**Hand-over note after the customer visit: disinfection spray robot**

The customer is a specialist maker of cleaning machines that sells through dealers to clinics, schools and offices. Night staff are short and hand spraying is uneven, so it wants a self-driving indoor robot that fills rooms with disinfectant mist. It plans 500 a year.

What the users and dealers need:

- It carries 30 L of water-based disinfectant and gives up to 3 L/h, so fine that floors and papers stay dry. The mist leaves at least 1.3 m up and covers a circle of 4 m.
- It drives at 0.8 m/s on hard, level floors that may be wet, and crosses 8 mm door sills with a full tank.
- It passes a 700 mm doorway with 50 mm to spare on each side, turns round in a 750 mm aisle, and is no taller than 1.65 m. Two people can lift it dry: 70 kg at most.
- One charge lasts 12 h of rounds with the mist on a tenth of the time. Charging takes 4 h at most.
- The dock exists. It has two sprung contacts, 20 mm wide and 6 mm high, centred 70 and 119 mm above the floor, that give 12 A. Its infrared beacon is at 95 mm. The robot may park 75 mm off to either side. Bare contacts must never be live from the battery.
- It keeps clear of people, furniture, glass doors and stair heads.
- A red stop button cuts driving and mist.
- It is filled from a hand-held can, below 1.2 m. Spills must not reach the electronics.
- The emptied liquid unit lifts out for washing without tools, and weighs 12 kg at most.
- A dealer changes the battery with hand tools, with the body left on.

The maker has an assembly hall, a machine shop and a print room. It buys castings, sheet work, plastics by all the common routes, rubber, springs, wiring and electronics from regional suppliers.

# The design

## What 85 kg on a wet floor asks

I budget 55 kg dry, so 85 kg full, or 834 N. Three cases size the chassis: a stop before a stair head on a wet floor, a standing start against an 8 mm sill, and a turn in a 750 mm aisle. The liquid asks for a place above or beside the electronics that can leak without harm.

## Main choices

| Question | Chosen | Alternative | Why it loses |
|---|---|---|---|
| Making mist | Ultrasonic discs, 240 W | Boiling | 3 kg/h × 2.6 MJ/kg = 2.2 kW |
| | | Pressure nozzles | An 80 micron drop falls at 0.19 m/s, so it lands from 1.46 m in 8 s and wets the floor |
| Place of 30 L | Above the base | Low, between the wheels | The drive units leave 240 mm; over 400 mm of length the liquid stands 313 mm high and leaves no room for the battery |
| Driven axle | Mid-length | 170 mm off centre | The body then sweeps a 920 mm circle, against 642 mm |
| Drive wheels | Sprung | Rigid | With four castors on the floor, a rigid wheel hangs over any dip |
| Scanner | In an open slot round the body | In the front wall | It is blind to the rear, where the robot docks |

## Wheels that stay on the floor

Two 165 mm hub motors stand 388 mm apart, with a 75 mm twin-wheel castor near each corner. At 0.8 m/s they turn at 93 rpm. Without gears there is little to service.

Each motor axle is clamped in a slider on two 12 mm posts. Two 3 N/mm springs, shortened by 28.8 mm, give 173 N. With 38 N of its own weight, a wheel presses with 211 N. An empty robot keeps 55 × 9.81 − 422 = 118 N on its castors. Travel is 11 mm down and 12 mm up.

- **Sill.** The tank sits 36 mm forward and the castors trail by 26 mm, so the front castors carry about 275 N. Pushing a 37.5 mm radius over 8 mm takes 0.78 of that, 216 N, or 8.9 N m a wheel. The drive wheel's own climb takes 259 N × 35 mm = 9.2 N m. The motors give 6 N m rated and 16 N m peak. The push needs a friction of 216/422 = 0.51: dry rubber has it, a wet floor at 0.26 does not.
- **Stop.** At a wet friction of 0.26 the wheels brake with 110 N, or 1.3 m/s². With 50 ms of delay the robot stops in 0.29 m.
- **Bushes.** At full upward travel a wheel presses with 283 N, 52 mm outside the posts. Bush centres 50 mm apart then carry 147 N each. Peak torque, 194 N at the floor, adds 250 N crosswise on each lower bush and, as it too acts 52 mm outside the posts, another 56 N in line with the 147 N. Together that is 322 N, against a 410 N rating.

## From 30 L to dry mist

A submerged pump lifts liquid into a shallow basin in the head. An overflow holds the level 22 mm above the atomiser's top, whatever the tank holds. A 12 W blower drives the mist up a 66 mm bore to four arms, one to each side, for an even spread.

The overflow pipe ends under the liquid, or mist would blow into the tank. The low-level float stops the mist while that pipe is still 31.5 mm deep, which is 309 Pa against the blower's 300 Pa. The 1 mm to spare covers neither slosh nor the float's tolerance, so the float has to sit higher, by an amount still to be worked out. About 3 L stays unused, 0.7 L of it in the basin.

## A wet unit that lifts out

Tank, basin, pumps and blower form one unit. It stands in a plastic well and plugs into a blind-mate socket there. Two side grips lift it. The mast is held by two O-rings and pulls out.

The filler is a dish round the mast's foot, at 1.05 m. A float sounds the speaker at 30 L, and a second pump empties the tank through a hose. Spills run into the well and down a pipe to the floor. The well's screws have sealing washers and its leads glands.

## Seeing, docking and power

The lidar looks out through a 39 mm slot. Five posts cross it, shading about 49° in all and none of it in front. The upper harness rises inside the rear centre post, and the drain pipe stands in a side post's shadow. Eight sonars find glass, two of them to the rear, where the robot backs and the lidar would miss it, and a depth camera sees what lies above and below the scan. Four sensors look down through the slot and meet the floor about 0.36 m ahead of the castors, beyond the 0.29 m that an uncapped stop takes.

The mist unit takes 240 + 12 + 5 + 3 = 260 W, or 274 W with 5 % converter loss. Rounds take 31 W of electronics, 25 W of driving and a tenth of the mist: 83 W. A 25.6 V, 40 Ah battery holds 1,024 Wh, enough for 12.3 h. It stands low between the wheels.

The charging strips and the charger socket each feed the battery through an ideal diode, so the battery makes neither live. A diode that failed shorted would make the bare strips live, so relay K3 on the power board stands in series with them. It closes only when it finds the dock's voltage on the strips, and opens as soon as the charging current ends. A robot that is switched off or flat charges by the socket.

Two stop buttons, on the deck and on the head's front, lie in series. Either opens the relays for drive and mist, and also the servo drive's enable input. The head's is wired through the tank plug, so the robot doesn't drive with the liquid unit out. It stands in damp air, so its tabs need sealing in glue-lined sleeve, which isn't in the model yet.

## Materials and processes at 500 a year

| Pieces | Material | Process, and what it asks |
|---|---|---|
| Chassis pan, top and deck plates | Mild steel, 4.76 and 6.35 mm | Laser cut and tapped; only the pan is bent |
| Sliders | Aluminium 6061 | Milled; bush bores and axle seat in one set-up |
| Guide posts | Hardened shaft steel | Turned and ground, with a spigot at each end |
| Board tray, small brackets | Aluminium 5052 | Laser cut, bent |
| Battery cradle, strap | Galvanised steel | Laser cut, bent |
| Base and deck shells, hatch, well | ABS; hatch flame-retardant | Vacuum formed, routed; leaning walls, round corners |
| Tank | HDPE | Rotomoulded; even wall, openings routed |
| Head floor, basin lid, head covers, crown | ABS | Injection moulded; 0.6 to 1° draft on most walls; the hole for the head's stop button is drilled |
| Mast, pipes | ABS tube | Sawn; most joined by solvent |
| Deck posts | Aluminium 6063 tube | Sawn |
| Service flap, front panel | ABS, acrylic | Laser cut |
| Charging strips | Copper | Laser cut, nickel plated |
| Gaskets, pads | Foam | Die cut |

Formed ABS also keeps the mass down: 2.7 mm weighs 2.8 kg/m², and 1.2 mm steel 9.4 kg/m².

Bought in: hub motors, castors, ball bushes, battery, servo drive, computer, converters, sensors, screen, atomiser, blower, pumps, valve, floats and connectors.

## Wiring, assembly and service

The power and motion boards, computer and servo drive sit on one tray above the battery. Each motor lead leaves through its hollow axle and bows aside to follow the suspension. The sonars hang on one loom, plugged in through the rear hatch.

The build goes upward: pan, castors and posts; sliders with motors; springs; the loaded tray; top plate; base shell. The battery slides in from the rear and the hatch closes it. Then come posts, deck plate, screen, deck shell and well, and last the tank, head and mast.

To change the battery, a dealer pulls off the service flap, removes two screws and unhooks the hatch. With the battery unplugged and two more screws out, the cradle slides out.

## Against the brief

- **Width, height:** met, 510 and 1,470 mm, against 600 and 1,650 mm.
- **Turning in 750 mm:** met, 642 mm circle.
- **Outlet height:** met, 1.46 m at the lowest edge, against 1.3 m.
- **Dry mass:** estimated at 55 kg; to be tested on the scale.
- **30 L:** met as carried, with the full float at 801 mm, 40 mm below the tank's seam; about 27 L can be misted, and less once the low-level float sits higher.
- **3 L/h, dryness, 4 m circle:** the atomiser is rated for 3 L/h; all three to be tested.
- **0.8 m/s:** met away from stairs; it takes 93 rpm, and the motors' 150 W give 6 N m up to 239 rpm.
- **8 mm sill:** enough torque; grip and run-up to be tested. On a wet floor a standing start fails, so the robot then backs off and takes a run-up, which brings 27 J against 834 N × 8 mm = 7 J.
- **12 h:** 12.3 h by calculation, with no allowance for ageing; to be tested. Only 2 W are to spare. The 31 W of electronics are the computer, screen, router, lidar and camera alone; a 5 % loss in their converter takes another 1.6 W, and sonars, drop sensors, boards and relay coils come on top. So it is likely to miss 12 h even when new, and after 3 % of wear it surely does: does the buyer accept that, or a larger battery that takes longer to charge?
- **4 h charge:** K3 closes only in a robot that is switched on, whose electronics take 31 W / 25.6 V = 1.2 A of the dock's 12 A. That leaves 40 Ah / 10.8 A = 3.7 h at best: the loads missing from the 31 W are to be added up, and the taper at the end is to be tested.
- **Dock fit:** met. Parked 75 mm off, a contact's far edge lies 85 mm from the middle, and the strips reach 98 mm. They are 18 mm high against 6 mm, centred at 70 and 119 mm, with the receiver at 95 mm.
- **Dead contacts:** blocked by an ideal diode and, should that fail shorted, by relay K3; to be tested.
- **Stair heads:** missed until the braking cap below is worked out. Uncapped, the stop takes 0.29 m against 0.36 m of warning; to be tested wet. A friction of 0.20 uses that up, so near mapped stairs the computer holds the speed to 0.4 m/s, which then stops in 0.1 m.
- **People, furniture, glass:** to be tested; two of the eight sonars look backward, as the lidar misses glass.
- **Stop button:** met for the cut, as either button opens the relays that feed drive and mist; how hard it may brake is open, see below. The deck's, at 563 mm, is low for a standing adult, so a second one sits on the head at 915 mm.
- **Filling height:** met, 1.05 m against 1.2 m.
- **Spills:** drained by the well; to be tested with a poured can.
- **Lift-out unit:** no tools; about 9 kg estimated, to be weighed.
- **Battery change:** met, with four screws and the strap's four nuts to undo by hand tools, and the base shell left on.

Two weak spots stay open. With the mist full on, the robot draws about 330 W and lasts 3 h, so a tankful takes several charges. The motors have no holding brake, so a switched-off robot creeps on a slope and must be parked on the level. The brief names level floors only, so the model has no brakes. The buyer has yet to be asked about both: longer misting needs a larger battery, and parking on a ramp a holding brake on each motor. How far it pitches in a hard stop, with a full tank and with an empty one, is still to be tested. Braking, also by the stop buttons, must be capped to keep the rear castors down, and that is missed. With a full tank they carry 412 − 275 = 137 N, 334 mm behind the front ones, so at 1.3 m/s² they lift once the centre of mass is above 137 × 0.334 / (85 × 1.3) = 0.41 m. With an empty one they carry only about 118 × 141 / 334 = 50 N, so the same 110 N of braking lifts them once it is above 50 × 0.334 / 110 = 0.15 m. The liquid unit, top plate, deck plate and battery alone put it at (9 × 0.39 + 6.3 × 0.33 + 6.9 × 0.38 + 9 × 0.13) / 55 = 0.17 m at least, with the liquid unit counted at its foot, so an empty robot does lift them. Both heights have to be worked out, the full one with the liquid surging forward, and from the worse case the cap, which may lengthen the stop. The stop buttons need a way to keep to it, as they make the servo drive short the motors' phases.

The model that follows has neither this cap nor a larger battery, and the speed limit near stairs and the run-up at sills are still to be programmed. The cap holds up its release, and so does the battery question.

design.py (build123d, millimetres) builds the pieces and their assembly, and ends with product, the parts list, where each made piece names the folder of its shop programs. Part 1 of 4:

FILE: design.py
"""The front faces -Y, the robot's left is +X, the origin lies on the floor between the drive wheels."""

import functools
import math

from build123d import *


UP = (Align.CENTER, Align.CENTER, Align.MIN)


def sin(angle):
    return math.sin(math.radians(angle))


def cos(angle):
    return math.cos(math.radians(angle))


def tan(angle):
    return math.tan(math.radians(angle))


def corners(x, y, at=(0, 0)):
    """Four points, mirrored about a centre."""
    return [(at[0] + i * x, at[1] + k * y) for k in (-1, 1) for i in (-1, 1)]


def pair(x, y=0, at=(0, 0)):
    """Two points, opposite each other about a centre."""
    return [(at[0] - x, at[1] - y), (at[0] + x, at[1] + y)]


# Holes for screws and pressed-in parts
M3_CLEAR, M4_CLEAR, M4_WIDE, M6_CLEAR, M10_CLEAR = 3.4, 4.5, 5, 6.6, 11
M4_SINK, M6_SINK = 9, 13.5  # countersinks for ISO 10642
CLINCH_M4_HOLE, CLINCH_M6_HOLE, STANDOFF_HOLE, STANDOFF_L = 5.4, 8.7, 4.2, 10
PILOT, PILOT_DEPTH, BOSS_D, PILOT_CLEAR = 2.8, 11, 7, 3.9  # for 3.5 mm thread-forming screws
GROMMET_GRIP, GROMMET_NECK = 0.5, 4  # a grommet's bore is so much smaller than its pipe, and its hole so much larger
GLAND_HOLE = 12.2  # for M12 cable glands
PIPE_GRIP = 0.1  # the seal of a gland or of a push-in socket is drawn so much smaller than its pipe
WASHER_T, POST_WASHER_T, SEAL_WASHER_T = 0.8, 1.6, 1  # ISO 7089 M4 and M6, and a sealing washer M4
RIVET_NUT_HOLE, RIVET_NUT_HEAD, RIVET_NUT_T = 6, 9, 1  # M4, flat head
PANEL_THREAD, PANEL_HOLE = 22, 22.5  # 22 mm panel parts, IEC 60947-5-1
DRAFT = 1  # of moulded walls and of the deck
ROOT_R = 1.5  # inside corners of mouldings
FINE_DRAFT = 0.6  # of ribs, bores and the walls of the head

# Base shell
SKIRT_Z, BASE_TOP, HEM_LAND = 41, 336, 16
BASE_HALF_W, BASE_HALF_L, BASE_R, BASE_EDGE_R = 235, 210, 55, 6  # at the top
SIDE_LEAN, END_LEAN = 3, 4
BASE_WALL = 2.7  # as formed
BULGE, BULGE_Z, BULGE_X = 22, (128, 164), (100, 134)  # room for the castors: how far, and where it fades
BULGE_ROUND, BULGE_CORNER = 13, 20  # how much rounder it is in plan, and how far its inner flank draws back at the shoulder
SWELL, SWELL_Z = 4.5, (268, 292)  # the swelling of each side
SONAR_Z, SONAR_FRONT_X, SONAR_SIDE_Y, SONAR_REAR_X = 317, (-184, -71, 71, 184), -158, (-184, 184)  # each end as seen from outside
SONAR_FACE_D, SONAR_PROUD, SONAR_HOLE = 25, 4, 18
CAMERA_Z, WINDOW_W, WINDOW_H, WINDOW_T = 237, 96, 28, 3
CAMERA_EYES = ((-25, 18), (0, 12), (25, 18))  # place and hole of the two imagers and the projector
SHELL_SCREWS = corners(110, 130) + pair(0, 100)  # under the deck

# Rear hatch
HATCH_W, HATCH_TOP, HATCH_R, SEAM = 262, 323, 35, 1.5
FLAP_Z, FLAP_W, FLAP_H, FLAP_R, FLAP_T = 266, 187, 60, 14, 3
BUTTON_Z, BUTTON_PROUD = 197, 6
STRIP_Z, STRIP_L, STRIP_H, STRIP_T = (70, 119), 196, 18, 3.04
STRIP_STUDS, STUD_D, THIN_NUT_T, LUG_T, LUG_L = pair(70), 4, 2, 0.8, 18.3
DOCK_EYE_Z, DOCK_EYES, DOCK_EYE_D = 95, pair(14), 7
PORT_W, PORT_H, PORT_DEPTH, PORT_WALL = 146, 46, 22, 2.5  # the recess behind the flap
PORT_X = {"fuse": -54, "isolator": -18, "service": 18, "charger": 54}
PORT_R, PORT_FLANGE = 6, 12
MAGNETS, MAGNET_D, MAGNET_T, MAGNET_ROOM = pair(85), 8, 3, 10
TILT_Y, TILT_DEPTH = -8, 4.5  # pressed at its foot, the flap tilts about this edge and offers its top to a finger
STAY_X, STAY_W, STAY_SCREW_Y = 87, 20, 170  # two steel stays hang from the top plate behind the hatch
HATCH_SCREWS, SCREW_POCKET_D, SCREW_POCKET_H = pair(STAY_X, 0, (0, 17)), 10, 3  # behind the flap
RIB_X, RIB_T, RIB_DEPTH, RIB_TOP, RIB_TOP_DEPTH, RIB_KNEE = 120, 6, 22, 300, 10, 152  # two ribs on the hatch's back
TOE_Y, TOE_L, TOE_LEAD, TOE_PLAY = 236.5, 9, 20, 0.5  # their toes hook into the pan
BRACKET_T, BRACKET_R = 2.28, 2.5  # aluminium brackets

# Wheels
WHEEL_D, WHEEL_W, WHEEL_X, WHEEL_HUB_D = 165, 56, 194, 105  # 6.5 inch hub motor
AXLE_Z = WHEEL_D / 2
AXLE_D, AXLE_FLATS, AXLE_OUT = 17, 14, 74  # AXLE_OUT: from the wheel's middle to the axle's end
RIM_D, STACK, STATOR_D, STATOR_TEETH, POLES = 128, 28, 105, 27, 30
BEARING_D, BEARING_W, BEARING_Z = 40, 12, (-28, 16)  # 6203
CASTOR_D, CASTOR_W, CASTOR_WHEEL_W, CASTOR_H, CASTOR_TRAIL, CASTOR_COLLAR = 75, 46, 12, 87, 26, 3
CASTORS = corners(176, 167)
CASTOR_STEM = 20  # M10

# Chassis
PLATE_T, PLATE_R = 4.76, 5  # 3/16 inch steel and its bend radius
PAN_Z = 45
PAN_TOP = PAN_Z + PLATE_T
PAN_HALF_W, PAN_FRONT, PAN_REAR = 96, -224, 249  # its rear edge backs the hatch against the dock
PAN_TAIL_W, PAN_TAIL_L = 260, 25
PAN_BRIDGE_W, PAN_BRIDGE_L = 322, 132  # under the guide posts
MOTOR_GAP_X, MOTOR_GAP_L = 114, 58  # a hub motor comes out downward through each gap
WING_Y, WING_W, WING_TIP = 165, 80, 236  # the four wings that carry the castors
WING_TOP = CASTOR_H + PLATE_T
UPRIGHTS, UPRIGHT_D = corners(150, 186), 16
TOP_T, TOP_W, TOP_L = 6.35, 430, 400
TOP_Z = BASE_TOP - BASE_WALL - TOP_T
TOP_WINDOWS, TOP_WINDOW_SIZE = corners(106, 66), (100, 84)
TAP_DEPTH = 15  # in the sliders, and in the ends of uprights, posts and pillars
SONAR_WAY_W, SONAR_WAY_L, SONAR_WAY_CORNER = 26, 13, (170, -140)  # notches in the top plate, which the sonars pass as the shell comes down
PAN_R, WING_R, TOP_R, TOP_WINDOW_R, LIDAR_LEAD_HOLE = 10, 12, 50, 12, 18

# Suspension
GUIDE_X, GUIDE_Y, GUIDE_D = 142, 45, 11.96  # ground to run in 12 mm ball bushes
GUIDE_SEAT, SPIGOT_D, SPIGOT_L = 8, 7.97, 2.5  # a spigot at each end stands in a reamed seat of the pan or the tray
GUIDES = corners(GUIDE_X, GUIDE_Y)
SLIDER_W, SLIDER_L, SLIDER_H, SLIDER_LOW = 32, 122, 80, -18.7
SLIDER_HIGH = SLIDER_LOW + SLIDER_H
CAP_L, CAP_T, CLAMP_Y, CLAMP_GAP = 52, 9.53, 17, 0.5
CAP_ROOM_W, CAP_ROOM_H = CAP_L + 4, CLAMP_GAP - AXLE_FLATS / 2 - SLIDER_LOW
AXLE_SEAT_W, AXLE_SEAT_H = AXLE_D + 0.2, AXLE_FLATS / 2 - SLIDER_LOW
BUSH_LEAD_IN = 0.5
BUSH_BORE, BUSH_D, BUSH_L, BUSH_SEAT = 12, 21, 30, 21.03  # LM12UU, set with retaining compound
BUFFER_D, BUFFER_BORE, BUFFER_T = 20, 12.5, 3
WHEEL_DROP, WHEEL_RISE = 11, 12
SPRING_D, SPRING_WIRE, SPRING_COILS, SPRING_FREE = 28, 2.8, 13, 117
SLEEVE_D, SLEEVE_WALL = 20, 3

# Battery and electronics
BATTERY_W, BATTERY_L, BATTERY_H = 170, 250, 165
THIN_T, THIN_R = 1.52, 2  # 16 gauge steel
BATTERY_Z = PAN_TOP + THIN_T
CRADLE_FRONT, CRADLE_REAR, CRADLE_H, CRADLE_SCREWS = -160, 190, 30, pair(62, 0, (0, 178))  # the screws are reached through the hatch
CRADLE_X = BATTERY_W / 2 + 0.5 + THIN_R + THIN_T
NOSE_Z, NOSE_H, NOSE_L, NOSE_PLAY = 18, 10, 10, 0.4  # the cradle's two noses run into slots of the stop
BATTERY_STOP_W, BATTERY_STOP_L, BATTERY_STOP_SCREWS = 190, 30, pair(62, 0, (0, -180))
STRAP_W, STRAP_STUDS, STRAP_STUD_L = 60, corners(18, 147), 10
PAD_T, PAD_FITTED = 5, 3.5
TRAY_Z, TRAY_T, TRAY_R = 232, 3.04, 3.5
TRAY_TOP = TRAY_Z + TRAY_T
TRAY_W, TRAY_FRONT, TRAY_REAR, TRAY_LIP = 320, -172, 160, 20
TRAY_GLANDS = pair(102, 0, (0, -12))
TRAY_EAR_W, TRAY_EAR_H, SONAR_SOCKET = 56, 36, (132, 24)  # the rear lip is higher at its left end, and holds the sonars' socket
EAR_T = 2
COMPUTER_AT, COMPUTER_SIZE, COMPUTER_HOLES = (-82, -107), (120, 96, 42), corners(66, 36)
DRIVE_AT, DRIVE_SIZE, DRIVE_HOLES = (78, -107), (128, 96, 31), corners(70, 36)
CONVERTER_SIZE, CONVERTER_HOLES = (64, 64, 32), pair(38)
CONVERTER_AT = (92, 102)
BOARD_T, BOARD_R, BOARD_HOLE = 1.6, 3, 3.2
BOARD_Z = TRAY_Z + STANDOFF_L
POWER_AT, POWER_SIZE, POWER_HOLES = (-50, 90), (160, 104), corners(75, 47) + pair(0, 47)
MOTION_AT, MOTION_SIZE, MOTION_HOLES = (0, -10), (120, 76), corners(55, 33)
MIST_AT, MIST_SIZE, MIST_HOLES = (0, -105), (150, 58), corners(70, 24)
POWER_PLUGS = {"battery": (56, 41), "drive": (56, -33), "mist": (-6, -1), "button": (-24, -1), "logic": (-24, -21), "charger": (-68, 15), "dock": (-68, -1), "stop": (12, -41), "enable": (-9, -39),
               "control": (-46, -41)}
MOTION_PLUGS = {"sonars": (26, -30), "drop": (-8, -30), "host": (-52, 4), "drive": (52, 2), "battery": (52, -14), "control": (-36, 30), "dock": (-14, 30), "mist": (2, 30), "supply": (52, 18)}
MIST_PLUGS = {"supply": (-60, 14), "atomiser": (-60, -8), "blower": (-12, 21), "pump": (4, 21), "valve": (18, 21), "drain": (-38, -22), "basin": (34, 21), "tank": (46, 21), "full": (58, 21),
              "bus": (66, 4), "keys": (50, -21), "stop": (44, 6)}

# Lidar slot and deck
LIDAR_D, LIDAR_FOOT, LIDAR_FOOT_H, LIDAR_H = 54, 60, 10, 39
LIDAR_SCREWS, LIDAR_WAY_D = corners(24, 24), 90  # it comes out upward through the deck plate
POST_W, POST_L, POST_WALL, POST_R = 20, 30, 2, 2.5
POSTS = [(-166, 0), (166, 0), (-140, 158), (140, 158)]
DUCT_AT = (0, 158)  # the fifth post carries the upper harness
POST_BOLTS = [point for at in POSTS for point in pair(0, 9, at)]
DECK_Z, DECK_TOP = 375, 550
DECK_FLOOR = DECK_Z + PLATE_T
DECK_W, DECK_FRONT, DECK_REAR, DECK_R, DECK_EDGE_R, SCREEN_LEAN = 470, -212, 205, 64, 5, 18  # at the foot
DECK_WALL = 3  # as formed
PLINTH_W, PLINTH_H = 319, 3
STOP_AT, STOP_HOLE, STOP_HEAD_D, STOP_H, STOP_TRAVEL = (-160, 125), 16.5, 20, 13, 3
SCREEN_Z, SCREEN_W, SCREEN_H = 466, 219, 138  # 10.1 inch
SCREEN_CASE, SCREEN_DEPTH, VESA = (238, 154), 20, 100  # VESA 100 on its back
STAND_W, STAND_SCREW_Y = 30, 128
STAND_SCREWS = [point for x in (-VESA / 2, VESA / 2) for point in pair(8, 0, (x, STAND_SCREW_Y))]
ROUTER_AT, ROUTER_SIZE, ROUTER_HOLES = (196, -68), (54, 86, 24), pair(0, 49)
SPEAKER_AT, SPEAKER_HOLES, VOICE_HOLE, VOICE_RING = (-196, -68), corners(21, 21), 8, 14
BOOSTER_AT, BOOSTER_SIZE, BOOSTER_HOLES = (-190, 65), (74, 74, 32), pair(0, 43)  # the atomiser's converter: the deck plate is its heat sink
# A drop sensor in each corner of the deck looks down and out through the lidar slot. It meets the floor 360 ahead of its castor and 90 outside it;
# from 0.8 m/s with a full tank the robot stops in 290, on a wet floor and with 50 ms of delay, as long as its braking isn't capped
DROP_X, DROP_Y, DROP_SPLAY, DROP_DIP = 175, (-152, 145), 15, 50
DROP_W, DROP_FOOT, DROP_LEG, DROP_SEAT, DROP_FOOT_SCREWS = 36, 24, 44, 32, pair(0, 10, (-16, 0))  # their brackets
DROP_SIZE, DROP_SCREWS, DROP_LEAD_HOLE, DROP_WAY, DROP_WAY_AT = (20, 35, 13), pair(0, 12.5), 10, (18, 20), 43

# Tank
TANK_Y, TANK_W, TANK_R, TANK_TOP = -36, 296, 54, 841
TANK_WALL, TANK_FOOT_R = 6, 14
WAIST_Z, WAIST_STEP, TANK_LEAN = 554, 4, 1.5  # it steps in and narrows inside the deck, which leaves its walls room to swell
TANK_EDGE_R = 3  # at the seam
MOUTH_W, MOUTH_L, MOUTH_R, RIM_SCREWS = 250, 268, 18, corners(137, 80)  # the rim round the mouth holds the head
MOUTH_WAIST_W, MOUTH_WAIST_L, MOUTH_WAIST_R = 225, 144, 6  # the mouth is narrower between the grips
RIM_GAP, RIM_GASKET_T, RIM_GASKET_W = 2, 3, 6  # closed-cell foam, squeezed by a third
FULL_Z = 801  # the level of 30 L
FLOOR_RIB_R, FLOOR_RIB_H = 30, 4
WELL_WALL, WELL_PLAY, WELL_LEAN, WELL_FOOT_R, WELL_ROOT_R, WELL_FLANGE_W, WELL_SCREWS = 3, 2, 3, 5, 2, 317, corners(95, 95)
SPOUT_AT, SPOUT_D, SPOUT_L, DOWN_PIPE_D, DOWN_PIPE_Z, SPOUT_WALL = (131, 0), 10, 20, 14, 312, 1  # the well's drain, in the lidar's shadow of a post
DOWN_PIPE_WAY = DOWN_PIPE_D + 2
HOSE_SEAT = 20  # the drain hose is cemented so far into the down pipe
WELL_TOP = DECK_TOP + PLINTH_H + WELL_WALL
MAT_W, MAT_T = 262, 4
TANK_Z = DECK_FLOOR + WELL_WALL + MAT_T
GAUGE_W, GAUGE_Z = 14, (560, 746)
GAUGE_T, GAUGE_SEAT, GAUGE_PLAY, GAUGE_GASKET_W, GAUGE_GASKET_T, GAUGE_GAP = 2.5, 1.5, 0.2, 3.5, 2, 1.4  # the liquid stands in the gap behind the window
GAUGE_PITCH, GAUGE_PORT_D, GAUGE_BOSS_D, GAUGE_SINK_D, GAUGE_SINK_H = 33, 4, 5.5, 7, 2.5
GAUGE_PILOT, GAUGE_CLEAR = 1.8, 2.5  # for 2.2 mm thread-forming screws
GAUGE_SCREWS, GAUGE_PORTS = ([(0, GAUGE_PITCH * (k - (count - 1) / 2)) for k in range(count)] for count in (6, 5))
WAVE_PITCH, WAVE_W, WAVE_DEPTH, WAVE_SHIFT, WAVE_Z, WAVE_FADE = 14, 4, 0.5, 112, (558, 790), 55
GRIP_TOP_W, GRIP_FOOT_W, GRIP_H, GRIP_R, GRIP_T, GRIP_PLAY = 104, 76, 36, 10, 3.8, 0.8
POCKET_W, POCKET_H, POCKET_Z, POCKET_DEPTH, POCKET_BEVEL = 48, 20, -17, 18, 1.5
RECESS_X, RECESS_R = 124.5, 3  # the grips lie in closed recesses of the tank
TUNNEL_W, TUNNEL_H, TUNNEL_Y, TUNNEL_R = 68, 76, 70, 8  # room under the tank for its plug
CONDUIT_AT, CONDUIT_D, TANK_GLAND_THREAD, TANK_GLAND_HOLE = (-56, 98), 16, 25, 25.4  # the cable tube rises from the plug through an M25 gland
TANK_SOCKET_H, TANK_SOCKET_EAR, TANK_SOCKET_SCREWS, TANK_PLUG_D, TANK_PLUG_HEAD = 34, 3, pair(24), 20, 8
TRUNK_Z, TRUNK_X = 402, 12  # the socket's two leads leave the well by glands

# Head: places in plan are measured from the tank's middle
MAST_Y = -4
HEAD_WALL, HEAD_W = 3, 295
HEAD_Z = TANK_TOP + HEAD_WALL
BAND_Z, BAND_H, BAND_TEETH, TOOTH_W = 993, 25, 144, 4.4
HEAD_TOP, COVER_T = 1052, 2.5
HEAD_STOP_AT = (82, 915)  # the second stop button, within reach of a standing adult: X and height
BAND_FOOT_W, BAND_FOOT_T, SPLASH_INSET, SPLASH_T = 9, 2, 6.7, 2.3  # the band's foot, and the splash wall on it
LIP_T, LIP_H, LIP_PLAY, SKIRT_H, SKIRT_PLAY = 2, 6, 0.3, 8, 0.8  # lips that locate the head's pieces, and the head in the tank
PANEL_W, PANEL_H, PANEL_T, PANEL_R = 77, 110, 2, 6
TAPE_T, TAPE_W = 0.6, 14  # the panel's foam tape
DISH_R, DISH_DEPTH, GRILLE_Z, GRILLE_T, GRILLE_SLOTS, GRILLE_SLOT_W, GRILLE_RIM = 99, 16, -8, 2, 48, 3, 6
PILLARS, PILLAR_D = corners(116, 116), 8
BASIN_W, BASIN_L, BASIN_R, BASIN_DEPTH = 220, 104, 20, 56
LID_H, LID_WALL, LID_SCREWS, GASKET_T, GASKET_FITTED = 75, 3, corners(75, 60, (0, MAST_Y)), 3, 2  # the gasket is closed-cell foam, squeezed by a third
LID_Z = HEAD_Z + GASKET_FITTED
ATOMISER_AT, ATOMISER_SIZE, ATOMISER_HOLES = (-21, MAST_Y), (158, 68, 28), pair(0, 39)
RISER_AT, OVERFLOW_AT, VALVE_AT = (86, MAST_Y - 29), (86, MAST_Y + 29), (88, MAST_Y)
RISER_D, DIP_D, PIPE_WALL, PUMP_Z, PUMP_H, SOCKET_DEPTH = 12, 16, 1.5, 398, 40, 12
FILL_AT, FILL_D, FILL_WALL = (0, MAST_Y + 82), 25, 1.5
BREATHER_AT, BREATHER_D, BREATHER_BORE, BREATHER_H = (-30, 75), 15, 10, 40  # the tank's air leaves and enters by this standpipe, above the slosh
DRAIN_AT = (25, 72)  # a second pump empties the tank through a hose that is pushed into this pipe, under the filler grille
TANK_FLOAT_AT, FULL_FLOAT_AT, FLOAT_RISE, FLOOR_GLANDS = (64, 114), (0, 114), 13.5, {"valve": (62, 80), "pump": (92, 82), "drain": (34, 108)}
TANK_FLOAT_L = 425  # it stops the mist while the dip pipe still holds the blower's pressure
BASIN_FLOAT_L = 100  # it switches below the overflow's lip, with the discs still covered
BOX_W, BOX_L, BOX_R, BOX_H, BOX_SEAL_T, BOX_SEAL_GRIP = 160, 68, 7, 46, 8, 1.5  # a wall round the mist board, shut by a foam plug with a hole for each lead
BLOWER_X, BLOWER_MOUTH, BLOWER_HOLES = -72, (27, 54), pair(23)
BASIN_FLOAT_AT, LID_GLAND_AT, BULKHEAD_HOLE = (68, 12), (68, -22), 10.4  # from the mast
MIST_BOSS_D, MIST_BOSS_H, MIST_PILOT = 6.2, 8, 2.3
STANDPIPE_D, STANDPIPE_BORE, STANDPIPE_TOP, OVERFLOW_D, OVERFLOW_BORE, OVERFLOW_TOP = 15, 10, 1, 17, 13, -3
SOCKET_WALL, SOCKET_PLAY = 2.5, 0.1  # sockets for the pipes
SPACER_D, GASKET_W, BAFFLE_T, BAFFLE_H, LID_FLANGE = 8, 6, 2.2, 36, (8, 14)

# Mast and crown
MAST_D, MAST_WALL, MAST_TOP = 70, 2, 1384
COLLAR_D, COLLAR_TOP_D, COLLAR_H = 89, 80, 10
COLLAR_LAND = 1.2  # an upright edge for the gate
HUB_SPIGOT, HUB_LIP = 16, 4
HUB_D, HUB_H, CROWN_D, CROWN_H, CROWN_WALL = 100, 11, 98, 11, 2
SEAL_CORD, SEAL_SEAT_W, SEAL_SEAT_H = 3.5, 3.1, 4.8  # two greased O-rings round the mast, in closed grooves
MAST_SOCKET_H, MAST_PLAY, MAST_LEAD, SEAL_RING_T = 12, 0.3, 1.2, 3  # the mast plugs into the lid, with a 30 degree lead-in
MAST_NOTCH_W, MAST_NOTCH_H, MAST_KEY_W = 6.35, 5, 5.8  # a key in the lid sets the crown square to the robot
ARM_W, ARM_H, ARM_WALL, ARM_RISE, ARM_L = 33, 14, 1.5, 20, 157
ARM_ROOT, ARM_DOME_D, ARM_DOME_H, ARM_HEEL, ARM_AXIS_Z = 28, 39, 14, 2.5, 4
ARM_BAND_W, ARM_BAND_H, ARM_BAND_L = 37, 17, 3
ARM_SEAT_D, ARM_SEAT_H, ARM_SEAT_TAPER, ARM_PORT_D = 33, 4, 22, 27
ARM_KEY_D, ARM_KEY_H, ARM_KEY_AT = 5, 3, (14.7, 0)  # a key on each seat aims its arm

SONAR_COUNT = len(SONAR_FRONT_X) + len(SONAR_REAR_X) + 2


# ---------------------------------------------------------------- faces that carry fittings

def end_face(z, way, proud=0):
    """The base's front (way -1) or rear (way 1) at height z: Z out of the shell, Y up."""
    y = BASE_HALF_L + (BASE_TOP - z) * tan(END_LEAN) + proud
    return Plane((0, way * y, z), x_dir=(-way, 0, 0), z_dir=(0, way * cos(END_LEAN), sin(END_LEAN)))


def side_face(z, y, way):
    x = BASE_HALF_W + (BASE_TOP - z) * tan(SIDE_LEAN)
    return Plane((way * x, y, z), x_dir=(0, way, 0), z_dir=(way * cos(SIDE_LEAN), 0, sin(SIDE_LEAN)))


def carried(plane, x, y, z):
    return Plane(plane.origin + Vector(x, y, z), x_dir=plane.x_dir, z_dir=plane.z_dir)


def head_width(z):
    return HEAD_W + 2 * (z - HEAD_Z) * tan(FINE_DRAFT)


def head_radius(z):
    return TANK_R + (head_width(z) - TANK_W) / 2


SONARS = [side_face(SONAR_Z, SONAR_SIDE_Y, -1).location, *[end_face(SONAR_Z, -1).location * Pos(x, 0) for x in SONAR_FRONT_X], side_face(SONAR_Z, SONAR_SIDE_Y, 1).location,
          *[end_face(SONAR_Z, 1).location * Pos(x, 0) for x in SONAR_REAR_X]]
CAMERA_FACE = end_face(CAMERA_Z, -1)
CAMERA_BACK = CAMERA_FACE.origin.Y + 32
CAMERA_SCREWS, CAMERA_BRACKET_SCREWS = pair(22.5), pair(20, 0, (0, CAMERA_BACK + 26))
FLAP_FACE, BUTTON_FACE, DOCK_FACE = end_face(FLAP_Z, 1), end_face(BUTTON_Z, 1), end_face(DOCK_EYE_Z, 1, BULGE)
STRIP_FACES = [end_face(z, 1, BULGE) for z in STRIP_Z]
SCREEN_FACE = Plane((0, DECK_REAR - (SCREEN_Z - DECK_FLOOR) * tan(SCREEN_LEAN), SCREEN_Z), x_dir=(-1, 0, 0), z_dir=(0, cos(SCREEN_LEAN), sin(SCREEN_LEAN)))
PANEL_Z = HEAD_TOP - PANEL_H / 2
PANEL_FACE = Plane((0, TANK_Y - head_width(PANEL_Z) / 2, PANEL_Z), x_dir=(1, 0, 0), z_dir=(0, -cos(FINE_DRAFT), -sin(FINE_DRAFT)))
HEAD_STOP_FACE = Plane((HEAD_STOP_AT[0], TANK_Y - head_width(HEAD_STOP_AT[1]) / 2, HEAD_STOP_AT[1]), x_dir=(1, 0, 0), z_dir=PANEL_FACE.z_dir)
WELL_SIDE = Plane((CONDUIT_AT[0], TANK_W / 2 + WELL_PLAY + WELL_WALL - (WELL_TOP - TRUNK_Z) * tan(WELL_LEAN), TRUNK_Z - DECK_FLOOR), x_dir=(-1, 0, 0), z_dir=(0, cos(WELL_LEAN), -sin(WELL_LEAN)))
STAY_FACE = FLAP_FACE.offset(-BASE_WALL - SCREW_POCKET_H - PORT_WALL)
DROP_PLACES = [Location((side * DROP_X, y, DECK_FLOOR), (0, 0, math.copysign(90 - side * DROP_SPLAY, y))) for y in DROP_Y for side in (-1, 1)]  # X points away from the robot
DROP_FACE = Plane((DROP_SEAT * sin(DROP_DIP), 0, DROP_SEAT * cos(DROP_DIP)), x_dir=(sin(DROP_DIP), 0, cos(DROP_DIP)), z_dir=(cos(DROP_DIP), 0, -sin(DROP_DIP)))  # Z is the beam
TRAY_EAR = Plane((SONAR_SOCKET[0], TRAY_REAR, SONAR_SOCKET[1]), x_dir=(-1, 0, 0), z_dir=(0, 1, 0))
ARM_AXIS = Plane((0, 0, ARM_AXIS_Z), x_dir=(0, 1, 0), z_dir=(cos(ARM_RISE), 0, sin(ARM_RISE)))


# ---------------------------------------------------------------- plain bodies

def block(w, l, r, z0, z1, draft=0, at=(0, 0)):
    """A block with round corners that has its size at z0 and narrows toward z1 (widens, if the draft is negative)."""
    if draft < 0:
        more = abs(z1 - z0) * tan(-draft)
        return block(w + 2 * more, l + 2 * more, r + more, z1, z0, -draft, at)
    with BuildPart() as body:
        with BuildSketch(Plane((*at, z0), x_dir=(1, 0, 0), z_dir=(0, 0, z1 - z0))):
            RectangleRounded(w, l, r) if r else Rectangle(w, l)
        extrude(amount=abs(z1 - z0), taper=draft)
    return body.part


def tub(w, l, r, z0, z1, edge, at=(0, 0)):
    """A drafted block whose edges at z1 are rounded."""
    with BuildPart() as body:
        add(block(w, l, r, z0, z1, DRAFT, at))
        fillet(body.edges().group_by(Axis.Z)[-1 if z1 > z0 else 0], edge)
    return body.part


def turned(*points):
    """A body of revolution about Z through (radius, height) points."""
    with BuildPart() as body:
        with BuildSketch(Plane.XZ):
            with BuildLine():
                Polyline(*points, close=True)
            make_face()
        revolve(axis=Axis.Z)
    return body.part


def pin(d, z0, z1, draft=0, at=(0, 0)):
    """A round pin that has its size at z0 and narrows toward z1."""
    return turned((0, z0), (d / 2, z0), (d / 2 - abs(z1 - z0) * tan(draft), z1), (0, z1)).moved(Pos(*at))


def tube(d, wall, length):
    with BuildPart() as body:
        with BuildSketch():
            Circle(d / 2)
            Circle(d / 2 - wall, mode=Mode.SUBTRACT)
        extrude(amount=length)
    return body.part


def lip(w, l, r, wall, z0, z1, at=(0, 0)):
    """A moulded wall round a rounded rectangle, drafted on both sides."""
    return block(w, l, r, z0, z1, DRAFT, at) - block(w - 2 * wall, l - 2 * wall, r - wall, z0, z1, -DRAFT, at)


def bent(plane, points, t, r, width):
    """Sheet of thickness t, left of a line of points in that plane, bent with inner radius r; as wide to both sides of the plane."""
    points = [Vector(*p) for p in points]
    lefts = [Vector(a.Y - b.Y, b.X - a.X).normalized() for a, b in zip(points, points[1:])]
    mitres = [lefts[0], *[(a + b) / (1 + a.dot(b)) for a, b in zip(lefts, lefts[1:])], lefts[-1]]
    others = [p + m * t for p, m in zip(points, mitres)]
    with BuildPart() as sheet:
        with BuildSketch(plane) as section:
            with BuildLine():
                Polyline(*points, *others[::-1], close=True)
            make_face()
            for k, (a, b) in enumerate(zip(lefts, lefts[1:]), 1):
                outer, inner = (points, others) if a.cross(b).Z > 0 else (others, points)
                for corner, radius in ((outer[k], r + t), (inner[k], r)):
                    fillet(section.vertices().sort_by_distance(corner)[0], radius)
        extrude(amount=width / 2, both=True)
    return sheet.part


def drills(d, points, depth=40):
    """Through holes along Z, to be taken out of a plate."""
    return [pin(d, -depth, depth, at=point) for point in points]


def shifted(points, at):
    return [(x + at[0], y + at[1]) for x, y in points]


def ring_of(radius, count, at=(0, 0)):
    return [(at[0] + radius * cos(360 * k / count), at[1] + radius * sin(360 * k / count)) for k in range(count)]


TRAY_NUTS = shifted(COMPUTER_HOLES, COMPUTER_AT) + shifted(DRIVE_HOLES, DRIVE_AT) + shifted(CONVERTER_HOLES, CONVERTER_AT)
TRAY_STANDOFFS = shifted(POWER_HOLES, POWER_AT) + shifted(MOTION_HOLES, MOTION_AT)
STAY_SCREWS = [point for x in (-STAY_X, STAY_X) for point in pair(0, 7, (x, STAY_SCREW_Y))]
DROP_TAPS = [tuple((place * Pos(*point)).position)[:2] for place in DROP_PLACES for point in DROP_FOOT_SCREWS]
WELL_HOLES = WELL_SCREWS + shifted(TANK_SOCKET_SCREWS, CONDUIT_AT)
PAN_TAPS = {4: BATTERY_STOP_SCREWS + CRADLE_SCREWS}
TOP_TAPS = {4: SHELL_SCREWS + LIDAR_SCREWS + CAMERA_BRACKET_SCREWS + STAY_SCREWS}
DECK_TAPS = {4: shifted(WELL_HOLES, (0, TANK_Y)) + STAND_SCREWS + shifted(ROUTER_HOLES, ROUTER_AT) + shifted(BOOSTER_HOLES, BOOSTER_AT) + DROP_TAPS, 3: shifted(SPEAKER_HOLES, SPEAKER_AT)}


# ---------------------------------------------------------------- chassis and suspension

def make_chassis_pan():
    web = PAN_HALF_W + PLATE_R + PLATE_T
    rise = CASTOR_H - PAN_Z
    with BuildPart() as pan:
        with BuildSketch() as floor:
            with Locations((0, (PAN_FRONT + PAN_REAR) / 2)):
                Rectangle(2 * PAN_HALF_W, PAN_REAR - PAN_FRONT)
            Rectangle(PAN_BRIDGE_W, PAN_BRIDGE_L)
            with Locations((0, PAN_REAR - PAN_TAIL_L / 2)):
                Rectangle(PAN_TAIL_W, PAN_TAIL_L)
            with Locations(*pair(MOTOR_GAP_X + PAN_HALF_W / 2)):
                Rectangle(PAN_HALF_W, MOTOR_GAP_L, mode=Mode.SUBTRACT)
            fillet(floor.vertices(), PAN_R)
        extrude(amount=PLATE_T)
        with Locations((0, -WING_Y), (0, WING_Y)):  # wings, bent up and out over the castors
            add(bent(Plane.XZ, [(-WING_TIP, rise), (-web, rise), (-web, 0), (web, 0), (web, rise), (WING_TIP, rise)], PLATE_T, PLATE_R, WING_W))
        fillet(pan.edges().filter_by(Axis.Z).filter_by(lambda e: abs(e.center().X) > WING_TIP - 1), WING_R)
        add(drills(M10_CLEAR, CASTORS, 60) + drills(M6_CLEAR, UPRIGHTS, 60) + drills(GUIDE_SEAT, GUIDES), mode=Mode.SUBTRACT)
        for d, points in PAN_TAPS.items():
            add(drills(d, points), mode=Mode.SUBTRACT)
        with BuildSketch():  # slots for the hatch's toes
            with Locations(*pair(RIB_X, 0, (0, TOE_Y))):
                RectangleRounded(RIB_T + 2 * TOE_PLAY, TOE_L + 2 * TOE_PLAY, TOE_PLAY)
        extrude(amount=PLATE_T, mode=Mode.SUBTRACT)
    return pan.part


def blind_thread(thread):
    """The section of a tapped hole that goes up from z = 0, from the drill's point to the mouth."""
    core, deep = {4: 3.3, 6: 5}[thread] / 2, TAP_DEPTH + 4
    return [(0, deep + core / tan(59)), (core, deep), (core, TAP_DEPTH), (thread / 2, TAP_DEPTH), (thread / 2, 0)]


def tapped_rod(d, length, thread, spigot=None):
    """A rod along Z with chamfered ends and a blind thread in each. spigot: diameter and length of a step at each end."""
    nose, step = spigot or (d, 0)
    end = [*blind_thread(thread), (nose / 2 - 0.5, 0), (nose / 2, 0.5), *([(nose / 2, step), (d / 2 - 0.3, step), (d / 2, step + 0.3)] if spigot else [])]
    with BuildPart() as rod:
        add(turned(*end, *[(r, length - z) for r, z in end[::-1]]))
    return rod.part


UPRIGHT_L, GUIDE_L = TOP_Z - WING_TOP, TRAY_Z - PAN_TOP + 2 * SPIGOT_L


def make_upright():
    return tapped_rod(UPRIGHT_D, UPRIGHT_L, 6)


def make_guide_post():
    return tapped_rod(GUIDE_D, GUIDE_L, 6, (SPIGOT_D, SPIGOT_L))


def make_slider():
    """Its origin lies on the wheel's axis."""
    with BuildPart() as slider:
        with Locations((0, 0, SLIDER_LOW)):
            Box(SLIDER_W, SLIDER_L, SLIDER_H, align=UP)
            Box(SLIDER_W, CAP_ROOM_W, CAP_ROOM_H, align=UP, mode=Mode.SUBTRACT)
            Box(SLIDER_W, AXLE_SEAT_W, AXLE_SEAT_H, align=UP, mode=Mode.SUBTRACT)  # the axle's upper flat bears here
        add(drills(BUSH_SEAT, pair(0, GUIDE_Y), SLIDER_H), mode=Mode.SUBTRACT)  # reamed; a ball bush lies flush with each end
        chamfer(slider.edges().filter_by(GeomType.CIRCLE), BUSH_LEAD_IN)
        with Locations(*[(x, y, SLIDER_LOW + CAP_ROOM_H) for x, y in pair(0, CLAMP_Y)]):
            add(turned(*blind_thread(6), (0, 0)), mode=Mode.SUBTRACT)
    return slider.part


def make_axle_cap():
    with BuildPart() as cap:
        with BuildSketch():
            RectangleRounded(SLIDER_W, CAP_L, 4)
        extrude(amount=CAP_T)
        add(drills(M6_CLEAR, pair(0, CLAMP_Y)), mode=Mode.SUBTRACT)
    return cap.part


def make_buffer():
    return tube(BUFFER_D, (BUFFER_D - BUFFER_BORE) / 2, BUFFER_T)


SLEEVE_Z = AXLE_Z + SLIDER_HIGH + BUFFER_T
SLEEVE_L = TRAY_Z - WHEEL_RISE - SLEEVE_Z
SPRING_FITTED = TRAY_Z - AXLE_Z - SLIDER_HIGH


def make_stop_sleeve():
    return tube(SLEEVE_D, SLEEVE_WALL, SLEEVE_L)


def make_wheel_spring():
    """The room that the coil takes as fitted."""
    return tube(SPRING_D, SPRING_WIRE, SPRING_FITTED)


def make_battery_cradle():
    """With its two screws out, it slides through the hatch with the battery strapped to it."""
    low, high, tip = NOSE_Z - NOSE_H / 2, NOSE_Z + NOSE_H / 2, CRADLE_FRONT - NOSE_L
    with BuildPart() as cradle:
        with Locations((0, (CRADLE_FRONT + CRADLE_REAR) / 2)):
            add(bent(Plane.XZ, [(-CRADLE_X, CRADLE_H), (-CRADLE_X, 0), (CRADLE_X, 0), (CRADLE_X, CRADLE_H)], THIN_T, THIN_R, CRADLE_REAR - CRADLE_FRONT))
        with BuildSketch(Plane.YZ.offset(-CRADLE_X), Plane.YZ.offset(CRADLE_X - THIN_T)):  # tapered noses
            Polygon((CRADLE_FRONT, low), (CRADLE_FRONT, high), (tip + NOSE_L / 2, high), (tip, high - 2), (tip, low + 2), (tip + NOSE_L / 2, low), align=None)
        extrude(amount=THIN_T)
        add(drills(STUD_D, STRAP_STUDS) + drills(M4_WIDE, CRADLE_SCREWS), mode=Mode.SUBTRACT)
    return cradle.part


def make_battery_stop():
    """The cradle butts on it, and is held down and sideways by its slots. Its origin lies on the pan, on the robot's middle."""
    with BuildPart() as stop:
        add(bent(Plane.YZ, [(CRADLE_FRONT - BATTERY_STOP_L, 0), (CRADLE_FRONT, 0), (CRADLE_FRONT, CRADLE_H)], BRACKET_T, BRACKET_R, BATTERY_STOP_W))
        add(drills(M4_CLEAR, BATTERY_STOP_SCREWS), mode=Mode.SUBTRACT)
        with BuildSketch(Plane.XZ.offset(-CRADLE_FRONT)):
            with Locations(*pair(CRADLE_X - THIN_T / 2, 0, (0, NOSE_Z))):
                RectangleRounded(2 * THIN_T, NOSE_H + 2 * NOSE_PLAY, NOSE_PLAY)
        extrude(amount=BRACKET_T, mode=Mode.SUBTRACT)
    return stop.part


def make_battery_strap():
    leg, high, toe = BATTERY_L / 2 + 0.5, BATTERY_H + PAD_FITTED, -CRADLE_FRONT
    with BuildPart() as strap:
        add(bent(Plane.YZ, [(-toe, 0), (-leg, 0), (-leg, high), (leg, high), (leg, 0), (toe, 0)], THIN_T, THIN_R, STRAP_W))
        add(drills(M4_WIDE, STRAP_STUDS), mode=Mode.SUBTRACT)
    return strap.part


def make_battery_pad():
    return block(STRAP_W - 4, BATTERY_L - 30, 5, 0, PAD_T)


def make_board_tray():
    """It ties the guide posts and takes the springs' thrust. Its rear lip stands up, out of the battery's way."""
    with BuildPart() as tray:
        add(bent(Plane.YZ, [(TRAY_FRONT + TRAY_T, TRAY_T - TRAY_LIP), (TRAY_FRONT + TRAY_T, 0), (TRAY_REAR, 0), (TRAY_REAR, TRAY_LIP)], TRAY_T, TRAY_R, TRAY_W))
        add(block(TRAY_EAR_W, TRAY_T, 0, TRAY_LIP, TRAY_EAR_H, at=((TRAY_W - TRAY_EAR_W) / 2, TRAY_REAR - TRAY_T / 2)))
        with Locations(TRAY_EAR):
            add(pin(GLAND_HOLE, -5, 5), mode=Mode.SUBTRACT)
        add(drills(GUIDE_SEAT, GUIDES) + drills(GLAND_HOLE, TRAY_GLANDS), mode=Mode.SUBTRACT)
        add(drills(CLINCH_M4_HOLE, TRAY_NUTS) + drills(STANDOFF_HOLE, TRAY_STANDOFFS), mode=Mode.SUBTRACT)
    return tray.part


def duct_hole():
    return block(POST_W - 2 * POST_WALL, POST_L - 2 * POST_WALL, 4, -10, 10, at=DUCT_AT)


def make_top_plate():
    with BuildPart() as plate:
        with BuildSketch():
            RectangleRounded(TOP_W, TOP_L, TOP_R)
            with Locations(*TOP_WINDOWS):
                RectangleRounded(*TOP_WINDOW_SIZE, TOP_WINDOW_R, mode=Mode.SUBTRACT)
            Circle(LIDAR_LEAD_HOLE / 2, mode=Mode.SUBTRACT)
            with Locations(*[(x, -TOP_L / 2) for x in SONAR_FRONT_X[1:3]]):
                RectangleRounded(SONAR_WAY_W, 2 * SONAR_WAY_L, 5, mode=Mode.SUBTRACT)
            with Locations(*corners(SONAR_WAY_CORNER[0] + TOP_R, TOP_R - SONAR_WAY_CORNER[1])):
                RectangleRounded(2 * TOP_R, 2 * TOP_R, TOP_WINDOW_R, mode=Mode.SUBTRACT)
        extrude(amount=TOP_T)
        add([duct_hole(), *drills(CLINCH_M6_HOLE, POST_BOLTS), *drills(4, TOP_TAPS[4]), *drills(DOWN_PIPE_D + 3 * SOCKET_PLAY, [SPOUT_AT])], mode=Mode.SUBTRACT)
        with Locations(*[(x, y, TOP_T) for x, y in UPRIGHTS]):
            CounterSinkHole(M6_CLEAR / 2, M6_SINK / 2, counter_sink_angle=90)
    return plate.part


def make_camera_bracket():
    """Its origin lies on the top plate's underside, over the camera's back."""
    with BuildPart() as bracket:
        add(bent(Plane.YZ, [(BRACKET_T, CAMERA_Z - TOP_Z - 12), (BRACKET_T, -BRACKET_T), (38, -BRACKET_T)], BRACKET_T, BRACKET_R, 64))
        add(drills(M4_CLEAR, shifted(CAMERA_BRACKET_SCREWS, (0, -CAMERA_BACK))), mode=Mode.SUBTRACT)
        with Locations(carried(Plane.XZ, 0, 0, CAMERA_Z - TOP_Z)):
            add(drills(M3_CLEAR, CAMERA_SCREWS), mode=Mode.SUBTRACT)
    return bracket.part


# ---------------------------------------------------------------- base shell and hatch

SLOPE_SHIFT = 0.4  # of a wall: the inner face slopes so much sooner, which keeps the wall even


def fade(z, span):
    """1 below the span, 0 above it, and a smooth step between."""
    t = min(max((span[1] - z) / (span[1] - span[0]), 0), 1)
    return t * t * (3 - 2 * t)


def base_plan(z, wall):
    """The base's outline at height z, a wall's thickness in from the skin."""
    w = BASE_HALF_W + (BASE_TOP - z) * tan(SIDE_LEAN) - wall
    front = BASE_HALF_L + (BASE_TOP - z) * tan(END_LEAN) - wall
    full = fade(z + SLOPE_SHIFT * wall, BULGE_Z)
    end = front + BULGE * full
    swell = w + 1.6 * SWELL * fade(z, SWELL_Z)
    r = w - BASE_HALF_W + BASE_R + BULGE_ROUND * full
    x0, x1 = (x + SLOPE_SHIFT * wall + BULGE_CORNER * (1 - full) for x in BULGE_X)
    third, run = (x1 - x0) / 3, end - r
    with BuildSketch(Plane.XY.offset(z)) as plan:
        with BuildLine():
            Line((-x0, -front), (x0, -front))
            Line((r - w, end), (w - r, end))
            for k in (-1, 1):
                Bezier((k * x0, -front), (k * (x0 + third), -front), (k * (x1 - third), -end), (k * x1, -end))
                Line((k * x1, -end), (k * (w - r), -end))
                RadiusArc((k * (w - r), -end), (k * w, -run), -k * r)
                Bezier(*[(k * x, y * run) for x, y in ((w, -1), (w, -0.75), (swell, -0.75), (swell, 0.75), (w, 0.75), (w, 1))])
                RadiusArc((k * w, run), (k * (w - r), end), -k * r)
        make_face()
    return plan.sketch


def steps(a, b, count):
    return [a + (b - a) * k / count for k in range(count + 1)]


@functools.cache
def base_body(wall=0.0, bottom=SKIRT_Z):
    shoulder = [z - SLOPE_SHIFT * wall for z in BULGE_Z]
    with BuildPart() as body:
        for band in ((bottom, shoulder[0]), steps(*shoulder, 6), (shoulder[1], SWELL_Z[0]), steps(*SWELL_Z, 4), (SWELL_Z[1], BASE_TOP - wall)):
            loft([base_plan(z, wall) for z in band])
        fillet(body.edges().group_by(Axis.Z)[-1], BASE_EDGE_R - wall)
    return body.part


@functools.cache
def base_skin():
    return base_body() - base_body(BASE_WALL, SKIRT_Z - 10)


HATCH_FACE = end_face(HATCH_TOP, 1)
HATCH_CUT = Plane(HATCH_FACE.origin, x_dir=HATCH_FACE.x_dir, z_dir=(0, 1, 0))  # the opening is cut level


def hatch_outline(plane, more=0.0):
    with BuildSketch(plane) as outline:
        with Locations((0, more)):
            RectangleRounded(HATCH_W + 2 * more, HATCH_TOP + 2 * more, HATCH_R + more, align=(Align.CENTER, Align.MAX))
    return outline.sketch


def shell_openings():
    """In the base's top, for the posts and the lidar."""
    with BuildSketch(Plane.XY.offset(BASE_TOP)) as openings:
        with Locations(*POSTS, DUCT_AT):
            RectangleRounded(POST_W + 1.6, POST_L + 1.6, 3.5)
        RectangleRounded(LIDAR_FOOT + 2, LIDAR_FOOT + 2, 7)
    return openings.sketch


def make_base_shell():
    """Its origin lies on the floor, under its middle."""
    with BuildPart() as shell:
        add(base_skin())
        split(bisect_by=Plane.XZ.offset(-end_face(SKIRT_Z + HEM_LAND, -1, BULGE).origin.Y), keep=Keep.BOTTOM)  # a land to lie on in the router
        extrude(hatch_outline(HATCH_CUT, SEAM), amount=70, both=True, mode=Mode.SUBTRACT)
        extrude(shell_openings(), amount=-10, mode=Mode.SUBTRACT)
        with Locations((0, 0, BASE_TOP)):
            add(drills(M4_WIDE, SHELL_SCREWS) + drills(DOWN_PIPE_WAY, [SPOUT_AT]), mode=Mode.SUBTRACT)
        with Locations(*SONARS):
            add(pin(SONAR_HOLE, -10, 10), mode=Mode.SUBTRACT)
        with Locations(CAMERA_FACE):
            add([pin(d, -10, 10, at=(x, 0)) for x, d in CAMERA_EYES], mode=Mode.SUBTRACT)
    return shell.part


def on_hatch(plane):
    return Plane(HATCH_FACE.location.inverse() * plane.location)


HATCH_HOLES = [(on_hatch(BUTTON_FACE), [(0, 0)], PANEL_HOLE), (on_hatch(DOCK_FACE), DOCK_EYES, DOCK_EYE_D), *[(on_hatch(face), STRIP_STUDS, M4_WIDE) for face in STRIP_FACES]]


def flap_opening():
    with BuildSketch(on_hatch(FLAP_FACE)) as outline:
        RectangleRounded(FLAP_W + 2 * SEAM, FLAP_H + 2 * SEAM, FLAP_R + SEAM)
    return outline.sketch


def make_hatch():
    """Its origin lies on its face, in the middle of the upper edge."""
    with BuildPart() as hatch:
        add(HATCH_FACE.location.inverse() * base_skin())
        extrude(hatch_outline(Plane.XY), amount=40, both=True, mode=Mode.INTERSECT)
        extrude(flap_opening(), amount=10, both=True, mode=Mode.SUBTRACT)
        for face, points, d in HATCH_HOLES:
            with Locations(face):
                add(drills(d, points), mode=Mode.SUBTRACT)
    return hatch.part


def make_service_flap():
    return block(FLAP_W, FLAP_H, FLAP_R, 0, FLAP_T)


TILT_W, TILT_H = FLAP_W + 2 * PORT_R, FLAP_H / 2 + SEAM + TILT_Y


def tilt_room(wall=0.0):
    """The hollow behind the flap's foot, or a wall round it."""
    return tub(TILT_W + 2 * wall, TILT_H + 2 * wall, PORT_R + wall, 0, -TILT_DEPTH - wall, ROOT_R + wall, (0, TILT_Y - TILT_H / 2))

def make_port_box():
    """Its flange is bonded to the hatch's back at z = 0, and is screwed to the stays."""
    with BuildPart() as box:
        with BuildSketch():
            RectangleRounded(FLAP_W + 2 * PORT_FLANGE, FLAP_H + 2 * PORT_FLANGE, PORT_R)
        extrude(amount=-PORT_WALL)
        add(tub(PORT_W + 2 * PORT_WALL, PORT_H + 2 * PORT_WALL, PORT_R + PORT_WALL, 0, -PORT_DEPTH - PORT_WALL, ROOT_R + PORT_WALL))
        add([tilt_room(PORT_WALL), *[pin(MAGNET_D + 4.4, 0, -2 * MAGNET_T - 2, DRAFT, at) for at in MAGNETS]])
        add([tub(PORT_W, PORT_H, PORT_R, 0, -PORT_DEPTH, ROOT_R), tilt_room()], mode=Mode.SUBTRACT)
        with Locations(*MAGNETS):
            add(turned((0, -2 * MAGNET_T), (MAGNET_D / 2 + 0.1, -2 * MAGNET_T), (MAGNET_D / 2 + 0.15, -MAGNET_T), (MAGNET_ROOM / 2, 0), (0, 0)), mode=Mode.SUBTRACT)
        add([pin(SCREW_POCKET_D + 4.4, 0, -SCREW_POCKET_H - PORT_WALL, DRAFT, at) for at in HATCH_SCREWS])
        add([pin(SCREW_POCKET_D, 0, -SCREW_POCKET_H, DRAFT, at) for at in HATCH_SCREWS], mode=Mode.SUBTRACT)
        add(drills(PANEL_HOLE, [(x, 0) for x in PORT_X.values()]) + drills(M4_WIDE, HATCH_SCREWS), mode=Mode.SUBTRACT)
    return box.part


def make_hatch_rib():
    """Cemented on edge to the hatch's back, clear of its shoulder. Its X is the robot's Y, and its Y the robot's Z."""
    def behind_hatch(z, proud=0, depth=0):
        return end_face(z, 1, proud).origin.Y - BASE_WALL - depth, z

    front, rear = TOE_Y - TOE_L / 2, TOE_Y + TOE_L / 2
    with BuildPart() as rib:
        with BuildSketch():
            Polygon(behind_hatch(PAN_TOP, BULGE), behind_hatch(BULGE_Z[0] - 2, BULGE), behind_hatch(RIB_KNEE), behind_hatch(RIB_TOP),
                    behind_hatch(RIB_TOP, 0, RIB_TOP_DEPTH), behind_hatch(RIB_KNEE, 0, RIB_DEPTH), behind_hatch(PAN_TOP, BULGE, RIB_DEPTH),
                    (front, PAN_TOP), (front, PAN_Z), (rear - PLATE_T * tan(TOE_LEAD), PAN_Z), (rear, PAN_TOP), align=None)
        extrude(amount=RIB_T)
    return rib.part


STAY_HOLE = carried(STAY_FACE, 0, 0, -TOP_Z).location * Pos(0, HATCH_SCREWS[0][1])


def make_hatch_stay():
    """Its origin lies on the top plate's underside, over the robot's middle."""
    tip = (STAY_HOLE * Pos(0, -8)).position
    heel = tip.Y + tip.Z * tan(END_LEAN)
    with BuildPart() as stay:
        add(bent(Plane.YZ, [(tip.Y, tip.Z), (heel, 0), (STAY_SCREW_Y - 15, 0)], PLATE_T, PLATE_R, STAY_W))
        add(drills(M4_CLEAR, pair(0, 7, (0, STAY_SCREW_Y)), 6), mode=Mode.SUBTRACT)
        with Locations(STAY_HOLE):
            add(pin(4, -6, 6), mode=Mode.SUBTRACT)
    return stay.part


def make_charging_strip():
    with BuildPart() as strip:
        with BuildSketch():
            SlotOverall(STRIP_L, STRIP_H)
        extrude(amount=STRIP_T)
        add(drills(STUD_D, STRIP_STUDS), mode=Mode.SUBTRACT)
    return strip.part


def make_camera_window():
    with BuildPart() as window:
        with BuildSketch():
            SlotOverall(WINDOW_W, WINDOW_H)
        extrude(amount=WINDOW_T)
    return window.part


# ---------------------------------------------------------------- deck

POST_H = DECK_Z - TOP_Z - TOP_T


def make_deck_post():
    with BuildPart() as post:
        with BuildSketch():
            RectangleRounded(POST_W, POST_L, POST_R)
            RectangleRounded(POST_W - 2 * POST_WALL, POST_L - 2 * POST_WALL, POST_R - POST_WALL, mode=Mode.SUBTRACT)
        extrude(amount=POST_H)
    return post.part


def deck_plan(z, wall=0.0):
    """The deck's outline at z above its foot. Front and sides lean in by the draft"""
    inset = wall + z * tan(DRAFT)
    front, rear = DECK_FRONT + inset, DECK_REAR - z * tan(SCREEN_LEAN) - wall / cos(SCREEN_LEAN)
    with BuildSketch(Plane.XY.offset(z)) as plan:
        with Locations((0, (front + rear) / 2)):
            RectangleRounded(DECK_W - 2 * inset, rear - front, DECK_R - inset)
    return plan.sketch


def make_deck_plate():
    with BuildPart() as plate:
        extrude(deck_plan(0), amount=PLATE_T)
        add([duct_hole(), *drills(M6_CLEAR, POST_BOLTS), *drills(LIDAR_WAY_D, [(0, 0)]), *drills(DOWN_PIPE_WAY, [SPOUT_AT])], mode=Mode.SUBTRACT)
        for d, points in DECK_TAPS.items():
            add(drills(d, points), mode=Mode.SUBTRACT)
        add(drills(VOICE_HOLE, [SPEAKER_AT, *ring_of(VOICE_RING, 6, SPEAKER_AT)]), mode=Mode.SUBTRACT)  # the voice comes out through the lidar slot
        with Locations(*[Pos(0, 0, -DECK_FLOOR) * place for place in DROP_PLACES]):  # the drop sensors look through these
            add(block(*DROP_WAY, 4, 0, PLATE_T, at=(DROP_WAY_AT, 0)), mode=Mode.SUBTRACT)
    return plate.part


def make_drop_bracket():
    """Its origin is the outer corner of the bend; the sensor hangs under its leg."""
    with BuildPart() as bracket:
        add(bent(Plane.XZ, [(-DROP_FOOT, 0), (0, 0), (DROP_LEG * sin(DROP_DIP), DROP_LEG * cos(DROP_DIP))], BRACKET_T, BRACKET_R, DROP_W))
        add(drills(M4_CLEAR, DROP_FOOT_SCREWS, 5), mode=Mode.SUBTRACT)
        with Locations(DROP_FACE):
            add(drills(M3_CLEAR, DROP_SCREWS, 5) + [pin(DROP_LEAD_HOLE, -5, 5)], mode=Mode.SUBTRACT)
    return bracket.part


DECK_H = DECK_TOP - DECK_FLOOR
WELL_HOLE_W = TANK_W + 2 * (WELL_PLAY + WELL_WALL + WELL_ROOT_R)


def round_tank(w):
    """Width, length and corner radius of an outline that runs parallel to the tank's."""
    return w, w, TANK_R + (w - TANK_W) / 2


@functools.cache
def deck_body(wall=0.0, bottom=0.0, rounder=0.0):
    top = DECK_H - wall
    with BuildPart() as body:
        loft([deck_plan(bottom, wall), deck_plan(top, wall)])
        fillet(body.edges().group_by(Axis.Z)[-1], DECK_EDGE_R - wall + rounder)
        add(block(*round_tank(PLINTH_W - wall), top + PLINTH_H, top, -60, (0, TANK_Y)))  # the raised rim round the tank
    return body.part


def screen_opening():
    """It is cut level"""
    with BuildSketch(Plane(SCREEN_FACE.origin - (0, 0, DECK_FLOOR), x_dir=(-1, 0, 0), z_dir=(0, 1, 0))) as opening:
        RectangleRounded(SCREEN_W + 2 * SEAM, (SCREEN_H + 2 * SEAM) * cos(SCREEN_LEAN), 3.5)
    return opening.sketch


def make_deck_shell():
    with BuildPart() as shell:
        add(deck_body())
        add(deck_body(DECK_WALL, -5), mode=Mode.SUBTRACT)
        add(block(*round_tank(WELL_HOLE_W), DECK_H - 10, DECK_H + 10, at=(0, TANK_Y)), mode=Mode.SUBTRACT)
        extrude(screen_opening(), amount=35, both=True, mode=Mode.SUBTRACT)
        add(pin(STOP_HOLE, DECK_H - 10, DECK_H + 10, at=STOP_AT), mode=Mode.SUBTRACT)
    return shell.part


STAND_FACE = carried(SCREEN_FACE.offset(-SCREEN_DEPTH), 0, 0, -DECK_FLOOR)


def make_screen_stand():
    """Its origin lies on the deck plate, on the robot's middle."""
    heel = STAND_FACE.origin.Y + STAND_FACE.origin.Z * tan(SCREEN_LEAN)
    tip = STAND_FACE.from_local_coords((0, VESA / 2 + 10))
    with BuildPart() as stand:
        add(bent(Plane.YZ, [(STAND_SCREW_Y - 9, 0), (heel, 0), (tip.Y, tip.Z)], PLATE_T, PLATE_R, STAND_W))
        add(drills(M4_CLEAR, pair(8, 0, (0, STAND_SCREW_Y)), 5), mode=Mode.SUBTRACT)
        with Locations(STAND_FACE):
            add(drills(M4_CLEAR, pair(0, VESA / 2), 5), mode=Mode.SUBTRACT)
    return stand.part


WELL_H = WELL_TOP - DECK_FLOOR
WELL_SPOUT = (SPOUT_AT[0], SPOUT_AT[1] - TANK_Y)
DOWN_PIPE_L = DECK_FLOOR - 1 - DOWN_PIPE_Z
